**Hand-over note: left-hand power arm for a folding attic ladder**

A maker of folding attic ladders needs the arm that carries the pull of a tension spring to the ladder, so that the door stays shut and one person can draw it down and lift it back. We supply 50,000 left-hand arms a year, assembled. Spring, screws and bolt are the customer's.

**What it fits**
- The wooden ceiling frame is flat, with four 1/4 in lag screws on a 44 mm square. Positions below are from the centre of that square, door shut.
- Door hinge: 450 mm to one side, 45 mm lower. The door swings 66° before the ladder's feet reach the floor.
- Ladder rail: a 5/16-18 bolt, 210 mm to the other side, level. The rail's outer face is 52 mm from the frame.
- Spring anchor: 450 mm toward the hinge, level, 20 mm off the frame. Coils are up to 30 mm across.

**What it must do**
- Door and ladder weigh 30 kg, centred 650 mm from the hinge, on two arms. Hold them shut with a fifth in hand.
- The spring is wound to our length, but pulls 300 N shut and 450 N with the ladder down.
- With the ladder standing, the spring may leave at most 5 N m on the arm at its mounting, in the folding direction. The arm must never stick straight.
- Give the fitter one step of spring take-up, at least 8 mm.
- Take no permanent set from the spring, or from a 500 N pull along the arm under a climber.
- Rise no more than 250 mm above the mounting centre.
- Weigh no more than 1.2 kg; one fitter holds it overhead.
- Work five times a week for 20 years in an unheated attic with some condensation, without grease.

**Our shop**
We press sheet and form wire. We do no milling, and our tumbler takes nothing longer than 300 mm.

**Design reasoning**

## What the door asks of a 300 N spring

Door and ladder weigh 30 × 9.81 = 294 N. At 0.65 m that is 191 N m, or 96 N m per arm. With a fifth in hand, each arm must give 115 N m.

A spring hooked straight from its anchor to the rail bolt passes 45 mm from the hinge and gives 300 × 0.045 = 13.5 N m. The arm therefore has to multiply leverage when shut and lose it when open. I use a cranked lever on the frame: a long leg drives the rail through a ladder link, and a short leg takes the spring through a spring link.

## Reaching the open ladder, folding into the attic

At 66° the rail bolt is 645 mm from the mounting centre. Long leg and ladder link must span that, then fold to 210 mm.

| Choice | Option | Result |
|---|---|---|
| Leg + link | 324 + 323 mm | Knee stands 306 mm up; limit 250 |
| | 425 + 222 mm | Folds to a 10° V; about 620 N in the link |
| | **400 + 247 mm** | Folds to 26.5°; 258 N in the link |
| Spring link's route | In front of the pivot | About 30 mm off the frame; the anchor is at 20 |
| | Straight, behind the lever | Stops against the post with its pull 14 mm from the axis: 6.3 N m and rising; limit 5 |
| | **Bent round the post, behind the lever** | 1.1 N m left |
| Mount | Flat plate | The pivot's riveted tail bears on the wood |
| | **Domed plate** | The tail sits in the hollow |

The short radius is 160 mm, at 94.6° to the long one. Shut, it stands nearly square to the spring, with 153 mm of leverage: 300 × 0.153 = 46 N m. The ladder link acts 178 mm from the pivot and 536 mm from the door hinge, so the door gets 46 × 536/178 = 138 N m. A 120 mm radius would give at most 108 N m.

At half swing, if the pull rises evenly with length, the spring has 410 N at 114 mm. That puts 125 N in the link and 74 N m on the door, against about 80 N m of weight. The hand supplies the difference.

## Letting the spring go dead without locking the knee

Toward the end of travel the spring link passes behind the lever. Its half width (8 mm) and the post's radius (6 mm) keep the bar's middle 14 mm from the axis. A 20.5° bend lets the line from rivet to outer hook hole pass the axis by 2.1 mm.

The bar then lands on the post and turns with the lever. With the ladder standing, the pull lies 2.4 mm to the folding side: 450 × 0.0024 = 1.1 N m. If the arm is pulled straight, this grows to 7.1 mm and 3.2 N m, so the knee starts folding the right way.

## Stacking four layers between frame and rail

From the frame outward:
- The dome's crown is at 11 mm and the 9 mm spacer ends at 20 mm.
- The spring link lies at 14 to 17 mm, 3 mm clear of the crown and about 3 mm behind the lever. A bought 3 mm washer sets this.
- The lever lies at about 20 to 25.6 mm.
- The ladder link starts at 26.2 mm, kept off the lever by a bought 0.5 mm shim ring. Its 20 mm offset brings the bolt end out to 51.7 mm, beside the rail.

The spring link's tip steps out 5 mm, to 20.5 mm from the frame. That matches the anchor and leaves about 5 mm behind a 30 mm coil.

## The lever's sideways load

The ladder link pulls in the rail's plane, 26 mm from the lever's. I take 270 N with the door shut. At the pivot hole:
- In the lever's plane: 270 N × 178 mm / 337 mm³ = 143 MPa.
- Sideways: 270 N × 26 mm × cos 26.5° / 53 mm³ = 119 MPa.

The lever is also in compression and bows. I estimate 295 MPa in all, and about 20 MPa more with the door 5° ajar, to be tested. That rules out S235 and calls for S355 in 21 × 5.5 mm bar. A 4 mm bar would pass 400 MPa; 8 mm bars would bring the arm to about 1.35 kg.

## A short post on a dome

Spring and link press on the post with about 530 N when shut; I size it for 720 N. At the crown that gives 720 × 0.0119 + 270 × 0.026 = 15.6 N m. The 7.5 mm shank alone would see about 380 MPa, so the clamped spacer must share the bending. On a flat plate the same lever height would need a 17 mm spacer and raise the first term from 8.6 to 14.3 N m.

## Pieces from sheet, flat wire and round wire

| Piece | Material | Process | What it asks of the shape |
|---|---|---|---|
| Pivot plate | S355, 3 mm | Sheared, drawn, then trimmed and pierced; tumbled, zinc plated | One thickness, generous radii, holes after drawing |
| Lever | S355 flat wire, 21 × 5.5 | Bent on edge; cropped, pierced and coined in one tool; zinc plated | Centre-line radius 40, about twice the width; holes clear of the bend |
| Ladder link | Same wire | Cut; offset, cropped, pierced and coined in one tool; tumbled, zinc plated | Easy bends, parallel ends |
| Spring link | S235 flat wire, 16 × 3 | Bent on edge; stepped, cropped, pierced and coined in one tool; tumbled, zinc plated | A straight between bend and step |
| Pivot rivet | C10C | Cold headed, tumbled, phosphated | No undercuts |
| Link rivets (2) | C10C | Cold headed, tumbled, zinc plated | One grip for both joints |
| Spacer | C10C | Extruded as a cup, floor pierced out; tumbled, zinc plated | Even wall, square ends |

At 50,000 a year these tools are worth having, and nothing needs milling. The lever is too long for the tumbler, so it relies on round-edge wire and coined holes. Those alone would leave a burr on its cropped ends, which can cut the fitter, so the tool coins those edges too, 0.8 mm deep. The holes' 0.2 mm would run out 0.9 mm into the wire's 2 mm round edge; 0.8 mm reaches 1.6 mm, and the corner beyond is 120° or blunter.

Each rivet has a shoulder 0.2 mm longer than the bar that turns on it. Spinning the tail clamps only the pieces behind the shoulder. Washer plus spring link is 6 mm, as is shim plus lever, so one link rivet serves both joints.

## Assembly, heads down

1. Stack ladder link, shim ring and the lever's long leg on a link rivet; spin the tail.
2. Stack the lever's short leg, thick washer and spring link on the second; spin the tail.
3. Put the pivot rivet through the lever, add spacer and plate; spin the tail inside the dome.
4. Check that all three joints swing freely.

## Check against the brief

- **Holding the door, 115 N m:** met, 138 N m at 300 N of spring.
- **One-person use:** to be tested. Near the floor the spring gives almost nothing and the hand carries the door.
- **Spring pull, 300 to 450 N:** missed. The spring must go from 154 to 386 mm between its ends, at 0.65 N/mm. That needs over 200 N of initial tension, and a plain coil spring this short can't do it. Even with 30 mm coils along all 154 mm, the rate calls for 2.9 mm wire, which 450 N would load to about 1300 MPa in shear; spring wire takes about 900. The customer must confirm a spring of another kind or move the anchor, which changes the leverage; the short leg and the spring link then have to be worked out again. The model doesn't have that change.
- **Ladder standing, 5 N m at most:** met, 1.1 N m from the outer hook hole and about 2 N m from the inner. Joint friction, estimated at 0.8 N m, takes much of the 1.1.
- **Never stuck straight:** to be tested. The spring gives 3.2 N m there, against that friction.
- **Take-up, 8 mm:** met, 10.6 mm, though it adds only about 7 N. From the inner hole the pull passes the axis by just 0.1 mm.
- **No permanent set:** to be tested. The lever's 295 to 315 MPa against 355 is a thin margin. If the bolt end takes none of the tilt, a climber's 500 N puts about 19 N m on the post, above the 15.6 N m used here; the shank alone would see about 460 MPa. Before release the spacer's share has to be worked out at 19 N m, and the shank and shoulder thickened if that falls short. If the lever takes a set, it needs thicker bar.
- **Rail at 52 mm:** met, 51.7 mm; the tilt that the joints' play allows takes up the rest.
- **Anchor at 20 mm, 30 mm coils:** met, the hook holes are at 20.5 mm and the coils clear the frame by about 5 mm.
- **Height, 250 mm:** met, 223 mm over the bar ends.
- **Mass, 1.2 kg:** met, 1.0 kg.
- **Flat frame:** met; the pivot's tail stops 5.5 mm short of the wood.
- **Life and rust:** to be tested. Joints run steel on steel, and the pivot rivet carries phosphate, not zinc. Without oil, steel rusts under that coat in condensation, so this rivet must be zinc plated too; the model doesn't have that yet. The test has to cover 5 × 52 × 20 = 5200 openings.

Weak spots, all still open:
- The open arm is 2 mm short of straight, so the fitting positions matter. Feet that miss the floor would load it well beyond 500 N. A climber could then fall, so I give the maker this line for the ladder's fitting instructions: "Cut the ladder to length. Let no one climb until both feet stand firmly on the floor." It must be printed there before release.
- Flat seats beside the dome are 4.8 mm deep from each screw's centre; a 7/16 in hex head overlaps the dome's foot by 0.8 to 1.6 mm. The foot must draw in by about 1.7 mm, or the customer must agree to a smaller head.
- The pivot rivet's shoulder bears on a ring only 0.65 mm wide. Its pressure under clamping and bending has yet to be calculated.
- A sideways spring pull could use up the spring link's 3 mm gaps at the worst tolerances. I need the anchor's tolerance from the customer to settle the gaps.
- With the door shut, the offset pull bows the lever. I estimate that the knee moves 9 to 14 mm sideways if the bolt end is free to tilt, to be tested.

design.py (build123d, millimetres) builds the pieces and their assembly, and ends with product, the parts list, where each made piece names the folder of its shop programs. Its other words: bodies: what moves as one, the first standing still; joins: how the copies of a body hold; joints: a tree, each at 0 in the pose drawn; stops: copies that meet at the end of a range; order: each copy with the way it comes from, and how far; show: about six seconds of the product at work; stands: false if it is held, hung or bolted down; mounted: what a wall, door or bench holds; set: formed after fitting; part_of: the larger machine; yearly: how many are made in a year; spec: the ratings, loads, sizes and flows of such a product.

FILE: design.py
"""Attic ladder power arm, left hand: a J lever on a domed plate, with a ladder link and a spring link."""
from math import acos, atan2, cos, degrees, radians, sin, tan

from build123d import *


# Cold-rolled round-edge flat wire with cropped, convex ends.
# Its thickness is bought to h11 (+0 / -0.075), because it sets the hinges' end play
bar_w = 21
bar_t = 5.5
edge_r = 2  # the wire's edge is nearly a half round
crop_r = 16
coin = 0.2  # chamfer that presses the burr back at a hole
end_coin = 0.8  # the same on the lever's cropped ends, deep enough to reach well round the wire's edge

# Lever
long_radius = 400
pivot_to_bend = 26.5
j_r = 40
j_angle = 116
short_leg = 113
lever_end = 10

# Ladder link
ladder_length = 247
ladder_bend = 153
ladder_offset = 20  # from the lever to the ladder's rail
ladder_angle = 14
ladder_r = 25
ladder_end = 13
bolt_hole = 8.5  # turns freely on a 5/16-18 bolt

# Spring link
spring_w = 16
spring_t = 3
spring_edge_r = 0.8
spring_bend = 160
crook_angle = 20.5
crook_r = 25
crook_to_step = 31
step_rise = 5  # brings the spring clear of the frame
step_angle = 16
step_r = 15
crook_to_hook = 56
hook_pitch = 11
hook_hole = 6.5
spring_end = 10

# Pivot plate
plate_w = 62
plate_h = 60
plate_t = 3
waist = 53
waist_arc_r = 95
waist_r = 12
corner_r = 1
screw_pitch = 44
screw_hole = 7  # clears a 1/4 in lag screw
dome_d = 47
dome_rise = 8
crown_d = 16  # flat seat for the spacer
foot_r = 6

# Spacer: the spring link passes between lever and dome, and its crook reaches round the spacer to dead centre
spacer_d = 12
spacer_l = 9

# DIN 7349 M6 thick washer, which holds the spring link midway between lever and dome
washer_d = 17
washer_bore = 6.4
washer_t = 3

# M6 shim ring, which keeps lever and ladder link apart where they cross
shim_d = 18
shim_bore = 6.2
shim_t = 0.5

# Shoulder rivets: the front bar turns on the shoulder, and the tail clamps what lies behind it.
# The tails are spun on an orbital riveter, whose small force leaves the shoulders at their size
hole_play = 0.2  # round a shank
run_play = 0.2  # round a shoulder
end_play = 0.2  # along a shoulder, whose length is held to 0.05 either way
neck_r = 0.2
rivet_edge_r = 0.5

pivot_head_d = 13.5
pivot_head_h = 2.5
pivot_dish_d = 10
pivot_dish_h = 0.2
pivot_boss_d = 4
pivot_shoulder_d = 9
pivot_shank_d = 7.5
pivot_tail_d = 11
pivot_tail_h = 2.5

rivet_head_d = 11
rivet_head_h = 3
rivet_rim = 0.8
rivet_shoulder_d = 8
rivet_shank_d = 6
rivet_tail_d = 9
rivet_tail_h = 2

lever_pose = -2
ladder_pose = -93.3
spring_pose = -0.2

on_spacer = -271.2
on_lever = 42.3

# Where the arm is fitted, from its pivot, with y up and the door shut
door_hinge = Vector(450, -45)
rail_bolt = Vector(-210, 0)
door_swing = 66  # until the ladder's feet stand on the floor
# No higher than the pivot: the spring link then lands on the spacer before the arm is straight,
# and the spring starts the knee folding the right way
spring_anchor = Vector(450, 0)


def polar(length, angle):
    return Vector(length * cos(radians(angle)), length * sin(radians(angle)))


def heading(way):
    return degrees(atan2(way.Y, way.X))


def setback(radius, angle):
    """From the corner of a bend to where its arc begins."""
    return radius * tan(radians(angle / 2))


shoulder_l = bar_t + end_play
rivet_grip = shim_t + bar_t  # the same as washer and spring link
dome_top = plate_t + dome_rise
lever_level = dome_top + spacer_l + shoulder_l / 2
ladder_level = lever_level + (bar_t + shoulder_l) / 2 + shim_t
spring_level = lever_level - (shoulder_l + spring_t) / 2 - washer_t
ladder_run = ladder_offset / tan(radians(ladder_angle))
step_run = step_rise / tan(radians(step_angle))
short_way = 180 + j_angle

# Holes on the bars' middle planes; x points out of the bar's end
knee_eye = Pos(long_radius, 0)
spring_eye = Pos(-pivot_to_bend, -j_r) * Rot(Z=short_way) * Pos(short_leg, -j_r)
rivet_eye = Rot(Z=180)
bolt_eye = Pos(ladder_length, 0, ladder_offset)
crook = Pos(spring_bend, 0) * Rot(Z=-crook_angle)
inner_hook = crook * Pos(crook_to_hook, 0, step_rise)
outer_hook = inner_hook * Pos(hook_pitch, 0)

pivot_bore, rivet_bore = pivot_shoulder_d + run_play, rivet_shoulder_d + run_play
rivet_hole = rivet_shank_d + hole_play
lever_holes = [(Pos(), pivot_bore), (spring_eye, rivet_bore), (knee_eye, rivet_hole)]
ladder_holes = [(rivet_eye, rivet_bore), (bolt_eye, bolt_hole)]
spring_holes = [(rivet_eye, rivet_hole), (inner_hook, hook_hole), (outer_hook, hook_hole)]

up = (Align.CENTER, Align.CENTER, Align.MIN)
down = (Align.CENTER, Align.CENTER, Align.MAX)


def lever_path(stock=0):
    """A bar's centre line; `stock` lengthens both ends."""
    with BuildLine() as path:
        long_leg = Line((long_radius + lever_end + stock, 0), (-pivot_to_bend, 0))
        bend = JernArc(long_leg @ 1, long_leg % 1, j_r, j_angle)
        PolarLine(bend @ 1, short_leg + lever_end + stock, short_way)
    return path.wire()


def ladder_path(stock=0):
    with BuildLine(Plane.XZ) as path:
        FilletPolyline((-ladder_end - stock, 0), (ladder_bend, 0), (ladder_bend + ladder_run, ladder_offset),
                       (ladder_length + ladder_end + stock, ladder_offset), radius=ladder_r)
    return path.wire()


def spring_path(stock=0):
    tip = [(crook * Pos(along, 0, rise)).position for along, rise in (
        (setback(crook_r, crook_angle), 0), (crook_to_step, 0),
        (crook_to_step + step_run, step_rise), (crook_to_hook + hook_pitch + spring_end + stock, step_rise))]
    with BuildLine() as path:
        shank = Line((-spring_end - stock, 0), (spring_bend - setback(crook_r, crook_angle), 0))
        JernArc(shank @ 1, shank % 1, crook_r, -crook_angle)
        FilletPolyline(*tip, radius=step_r)
    return path.wire()


def scrap(eye, end):
    """What is cropped from a bar to leave a convex end, `end` beyond the hole at `eye`."""
    with BuildPart(mode=Mode.PRIVATE) as offcut:
        with BuildSketch(eye):
            with Locations((end, 0)):
                Rectangle(crop_r, 1.5 * crop_r)
            with Locations((end - crop_r, 0)):
                Circle(crop_r, mode=Mode.SUBTRACT)
        extrude(amount=bar_t, both=True)
    return offcut.part


def flat_bar(path, w, t, r, ends, end, holes):
    """Flat wire formed along `path`, cropped beyond the eyes `ends`, pierced and coined."""
    with BuildPart() as bar:
        with BuildSketch(Plane.YZ.offset((path @ 0).X)):
            RectangleRounded(w, t, r)
        sweep(path=path)
        for eye in ends:
            add(scrap(eye, end), mode=Mode.SUBTRACT)
        for eye, d in holes:
            with Locations(eye):
                Hole(d / 2)
            chamfer(bar.edges(Select.LAST).filter_by(GeomType.CIRCLE), coin)
    return bar.part


def end_burr(eye, end):
    """What coining presses back along both faces of a cropped end."""
    reach = crop_r + bar_t / 2 - end_coin  # of the cones, at the bar's middle plane
    with BuildPart(mode=Mode.PRIVATE) as burr:
        with Locations(eye * Pos(end, 0)):
            Box(crop_r, bar_w + 1, bar_t + 1)
        # Turned to keep the cones' seams off the bar's end
        with Locations(eye * Pos(end - crop_r, 0) * Rot(Z=180)):
            Cone(reach, reach - bar_t, bar_t, align=up, mode=Mode.SUBTRACT)
            Cone(reach - bar_t, reach, bar_t, align=down, mode=Mode.SUBTRACT)
    return burr.part


def make_lever():
    bar = flat_bar(lever_path(), bar_w, bar_t, edge_r, (knee_eye, spring_eye), lever_end, lever_holes)
    with BuildPart() as lever:
        add(bar)
        # Too long for the tumbler, so its ends are coined as well
        for eye in (knee_eye, spring_eye):
            add(end_burr(eye, lever_end), mode=Mode.SUBTRACT)
    return lever.part


def make_ladder_link():
    return flat_bar(ladder_path(), bar_w, bar_t, edge_r, (rivet_eye, bolt_eye), ladder_end, ladder_holes)


def make_spring_link():
    return flat_bar(spring_path(), spring_w, spring_t, spring_edge_r, (rivet_eye, outer_hook), spring_end, spring_holes)


def dome_sheet():
    """The drawn sheet, before it is trimmed and pierced."""
    with BuildPart(mode=Mode.PRIVATE) as sheet:
        with BuildSketch(Plane.XZ):
            with BuildLine() as face:
                Line((0, dome_top), (crown_d / 2, dome_top))
                TangentArc((crown_d / 2, dome_top), (dome_d / 2, plate_t), tangent=(1, 0))
                Line((dome_d / 2, plate_t), (plate_w, plate_t))
                fillet(face.vertices().sort_by(Axis.X)[2], foot_r)
                offset(amount=plate_t, side=Side.RIGHT)
            make_face()
        revolve()
    return sheet.part


def make_pivot_plate():
    with BuildPart() as plate:
        add(dome_sheet())
        with BuildSketch() as outline:
            with BuildLine():
                RadiusArc((0, waist / 2), (plate_w / 2, plate_h / 2), waist_arc_r)
                Line((plate_w / 2, plate_h / 2), (plate_w / 2, 0))
                mirror(about=Plane.XZ)
                mirror(about=Plane.YZ)
            make_face()
            left, middle, right = outline.vertices().group_by(Axis.X)
            fillet(middle, waist_r)
            fillet(left + right, corner_r)
        extrude(amount=dome_top, mode=Mode.INTERSECT)
        Hole((pivot_shank_d + hole_play) / 2)
        with GridLocations(screw_pitch, screw_pitch, 2, 2):
            Hole(screw_hole / 2)
    return plate.part


def make_spacer():
    with BuildPart() as spacer:
        Cylinder(spacer_d / 2, spacer_l, align=up)
        fillet(spacer.edges().filter_by(GeomType.CIRCLE), neck_r)
        Hole((pivot_shank_d + hole_play) / 2)
    return spacer.part


def make_washer():
    with BuildPart() as washer:
        Cylinder(washer_d / 2, washer_t, align=up)
        Hole(washer_bore / 2)
    return washer.part


def make_shim_ring():
    with BuildPart() as shim:
        Cylinder(shim_d / 2, shim_t, align=up)
        Hole(shim_bore / 2)
    return shim.part


def stem(shoulder_d, shank_d, grip, tail_d, tail_h):
    """A rivet below its head: shoulder, shank and spun tail."""
    with BuildPart(mode=Mode.PRIVATE) as part:
        with Locations((0, 0, -shoulder_l - grip)):
            Cylinder(tail_d / 2, tail_h, align=down)
        fillet(part.edges().sort_by(Axis.Z)[0], tail_h / 2)
        Cylinder(shank_d / 2, shoulder_l + grip, align=down)
        Cylinder(shoulder_d / 2, shoulder_l, align=down)
    return part.part


def neck(rivet):
    return rivet.edges().filter_by_position(Axis.Z, 0, 0).sort_by(SortBy.LENGTH)[0]


def make_pivot_rivet():
    with BuildPart() as rivet:
        Cylinder(pivot_head_d / 2, pivot_head_h, align=up)
        fillet(rivet.edges().sort_by(Axis.Z)[-1], rivet_edge_r)
        with Locations((0, 0, pivot_head_h)):
            Hole(pivot_dish_d / 2, pivot_dish_h)
            Cylinder(pivot_boss_d / 2, pivot_dish_h, align=down)
        add(stem(pivot_shoulder_d, pivot_shank_d, spacer_l + plate_t, pivot_tail_d, pivot_tail_h))
        fillet(neck(rivet), neck_r)
    return rivet.part


def make_link_rivet():
    with BuildPart() as rivet:
        with BuildSketch(Plane.XZ):
            with BuildLine():
                Polyline((0, rivet_head_h), (0, 0), (rivet_head_d / 2, 0), (rivet_head_d / 2, rivet_rim))
                TangentArc((0, rivet_head_h), (rivet_head_d / 2, rivet_rim), tangent=(1, 0))
            make_face()
        revolve()
        add(stem(rivet_shoulder_d, rivet_shank_d, rivet_grip, rivet_tail_d, rivet_tail_h))
        fillet(neck(rivet), neck_r)
    return rivet.part


at_pivot = Pos(Z=lever_level) * Rot(Z=lever_pose)
at_knee, at_eye = (at_pivot * knee_eye).position, (at_pivot * spring_eye).position
at_ladder = Pos(at_knee.X, at_knee.Y, ladder_level) * Rot(Z=ladder_pose)
at_spring = Pos(at_eye.X, at_eye.Y, spring_level) * Rot(Z=spring_pose)


def fitted(door):
    """The joints' angles with the ladder's door this far open."""
    bolt = door_hinge + (rail_bolt - door_hinge).rotate(Axis.Z, door)
    spread = acos((long_radius**2 + bolt.length**2 - ladder_length**2) / (2 * long_radius * bolt.length))
    lever = Rot(Z=heading(bolt) - degrees(spread))
    pivot = (lever.orientation.Z - lever_pose) % 360
    ladder = heading(bolt - (lever * knee_eye).position) - ladder_pose
    spring = heading(spring_anchor - (lever * spring_eye).position) - heading(outer_hook.position) - spring_pose
    return {"pivot": pivot, "knee": ladder - pivot, "spring eye": max(spring - pivot, on_spacer)}


if __name__ == "__main__":
    link_rivet = make_link_rivet()
    assembly = Compound(children=[
        Location() * make_pivot_plate(),  # Pivot plate-1
        Pos(Z=dome_top) * make_spacer(),  # Spacer-1
        at_pivot * Pos(Z=shoulder_l / 2) * make_pivot_rivet(),  # Pivot rivet-1
        at_pivot * make_lever(),  # Lever-1
        at_pivot * knee_eye * Pos(Z=bar_t / 2) * make_shim_ring(),  # Shim ring-1
        at_ladder * make_ladder_link(),  # Ladder link-1
        at_ladder * Pos(Z=shoulder_l / 2) * link_rivet,  # Link rivet-1
        at_spring * make_spring_link(),  # Spring link-1
        at_spring * Pos(Z=spring_t / 2) * make_washer(),  # Washer-1
        at_spring * Pos(Z=lever_level - spring_level + shoulder_l / 2) * link_rivet,  # Link rivet-2
    ])

front, back = [0, 0, 1], [0, 0, -1]
over_knee = [at_knee.X, at_knee.Y, ladder_level + ladder_offset]
shut_knee = ladder_pose + fitted(0)["knee"]
product = {
    "name": "Attic ladder power arm, left hand",
    "yearly": 50000,
    "pieces": {
        "Pivot plate": {"folder": "pivot_plate", "material": "structural steel S355", "finish": "zinc steel"},
        "Spacer": {"folder": "spacer", "material": "cold-heading steel C10C", "finish": "zinc steel"},
        # Its dark finish is a phosphate coat
        "Pivot rivet": {"folder": "pivot_rivet", "material": "cold-heading steel C10C", "finish": "blackened steel", "set": True},
        "Lever": {"folder": "lever", "material": "structural steel S355", "finish": "zinc steel"},
        "Ladder link": {"folder": "ladder_link", "material": "structural steel S355", "finish": "zinc steel"},
        "Spring link": {"folder": "spring_link", "material": "mild steel S235", "finish": "zinc steel"},
        "Link rivet": {"folder": "link_rivet", "material": "cold-heading steel C10C", "finish": "zinc steel", "set": True},
        "Washer": {"bought": "thick washer 6.4 x 17 x 3, DIN 7349", "material": "zinc steel", "finish": "zinc steel"},
        "Shim ring": {"bought": "wide shim washer M6, 6.2 x 18 x 0.5", "material": "zinc steel", "finish": "zinc steel"},
    },
    "bodies": {
        "frame": ["Pivot plate-1", "Spacer-1", "Pivot rivet-1"],
        "lever": ["Lever-1", "Shim ring-1", "Link rivet-1"],
        "ladder link": ["Ladder link-1"],
        "spring link": ["Spring link-1", "Washer-1", "Link rivet-2"],
    },
    # Each tail also clamps the spacer, shim ring or washer against its rivet's shoulder
    "joins": [
        ["Pivot rivet-1", "Pivot plate-1", "stake"],
        ["Link rivet-1", "Lever-1", "stake"],
        ["Link rivet-2", "Spring link-1", "stake"],
    ],
    # The loose arm's ranges. Fitted, the ladder's door and spring couple all three joints,
    # and the ceiling frame and the floor stop the lever after about 130 degrees
    "joints": [
        {"name": "pivot", "type": "hinge", "on": "frame", "moves": "lever", "at": at_pivot.position, "axis": front},
        {"name": "knee", "type": "hinge", "on": "lever", "moves": "ladder link", "at": at_ladder.position, "axis": front},
        {"name": "spring eye", "type": "hinge", "on": "lever", "moves": "spring link", "at": at_spring.position, "axis": front,
         "range": [on_spacer, on_lever]},
    ],
    "stops": [
        {"joint": "spring eye", "at": on_spacer, "between": ["Spring link-1", "Spacer-1"]},
        {"joint": "spring eye", "at": on_lever, "between": ["Spring link-1", "Lever-1"]},
    ],
    # Each joint is stacked on its rivet, head down
    "order": [
        {"put": ["Link rivet-1"]},
        {"put": ["Ladder link-1"], "from": back, "travel": 30},
        {"put": ["Shim ring-1"], "from": back, "travel": 20},
        {"put": ["Lever-1"], "from": back, "travel": 20},
        {"put": ["Link rivet-2"], "from": front, "travel": 30},
        {"put": ["Washer-1"], "from": back, "travel": 20},
        {"put": ["Spring link-1"], "from": back, "travel": 20},
        {"put": ["Pivot rivet-1"], "from": front, "travel": 40},
        {"put": ["Spacer-1"], "from": back, "travel": 30},
        {"put": ["Pivot plate-1"], "from": back, "travel": 30},
    ],
    "show": [{"move": fitted(0), "seconds": 2},
             *({"move": fitted(door_swing * part), "seconds": 0.5, "steady": True} for part in (0.2, 0.5, 0.8, 1, 0.8, 0.5, 0.2, 0))],
    "stands": False,
    "mounted": ["Pivot plate-1"],
    "part_of": "folding attic ladder",
    "spec": {
        "size": [489, 304, 52],
        "grams": 1000,
        "mates": [["Pivot plate-1", f"holes {screw_pitch}"]],
        "loads": [
            # Door ajar: the spring's moment is greatest, 55 N m
            {"on": "Spring link-1", "newtons": 345, "way": polar(1, spring_pose), "at": (at_spring * outer_hook).position},
            # Ladder down: the spring pulls toward the pivot
            {"on": "Lever-1", "newtons": 450, "way": -polar(1, heading(at_eye)), "at": at_eye},
            # The ladder link's pull lies in the plane of its bolt eye and passes over the knee.
            # Door shut, against 300 N of the spring; then ladder down, under a climber
            {"on": "Ladder link-1", "newtons": 270, "way": polar(1, shut_knee), "at": over_knee},
            {"on": "Ladder link-1", "newtons": 500, "way": polar(1, lever_pose), "at": over_knee},
            {"on": "Pivot rivet-1", "newtons": 720, "way": [1, 0, 0], "at": at_pivot.position},
        ],
    },
}
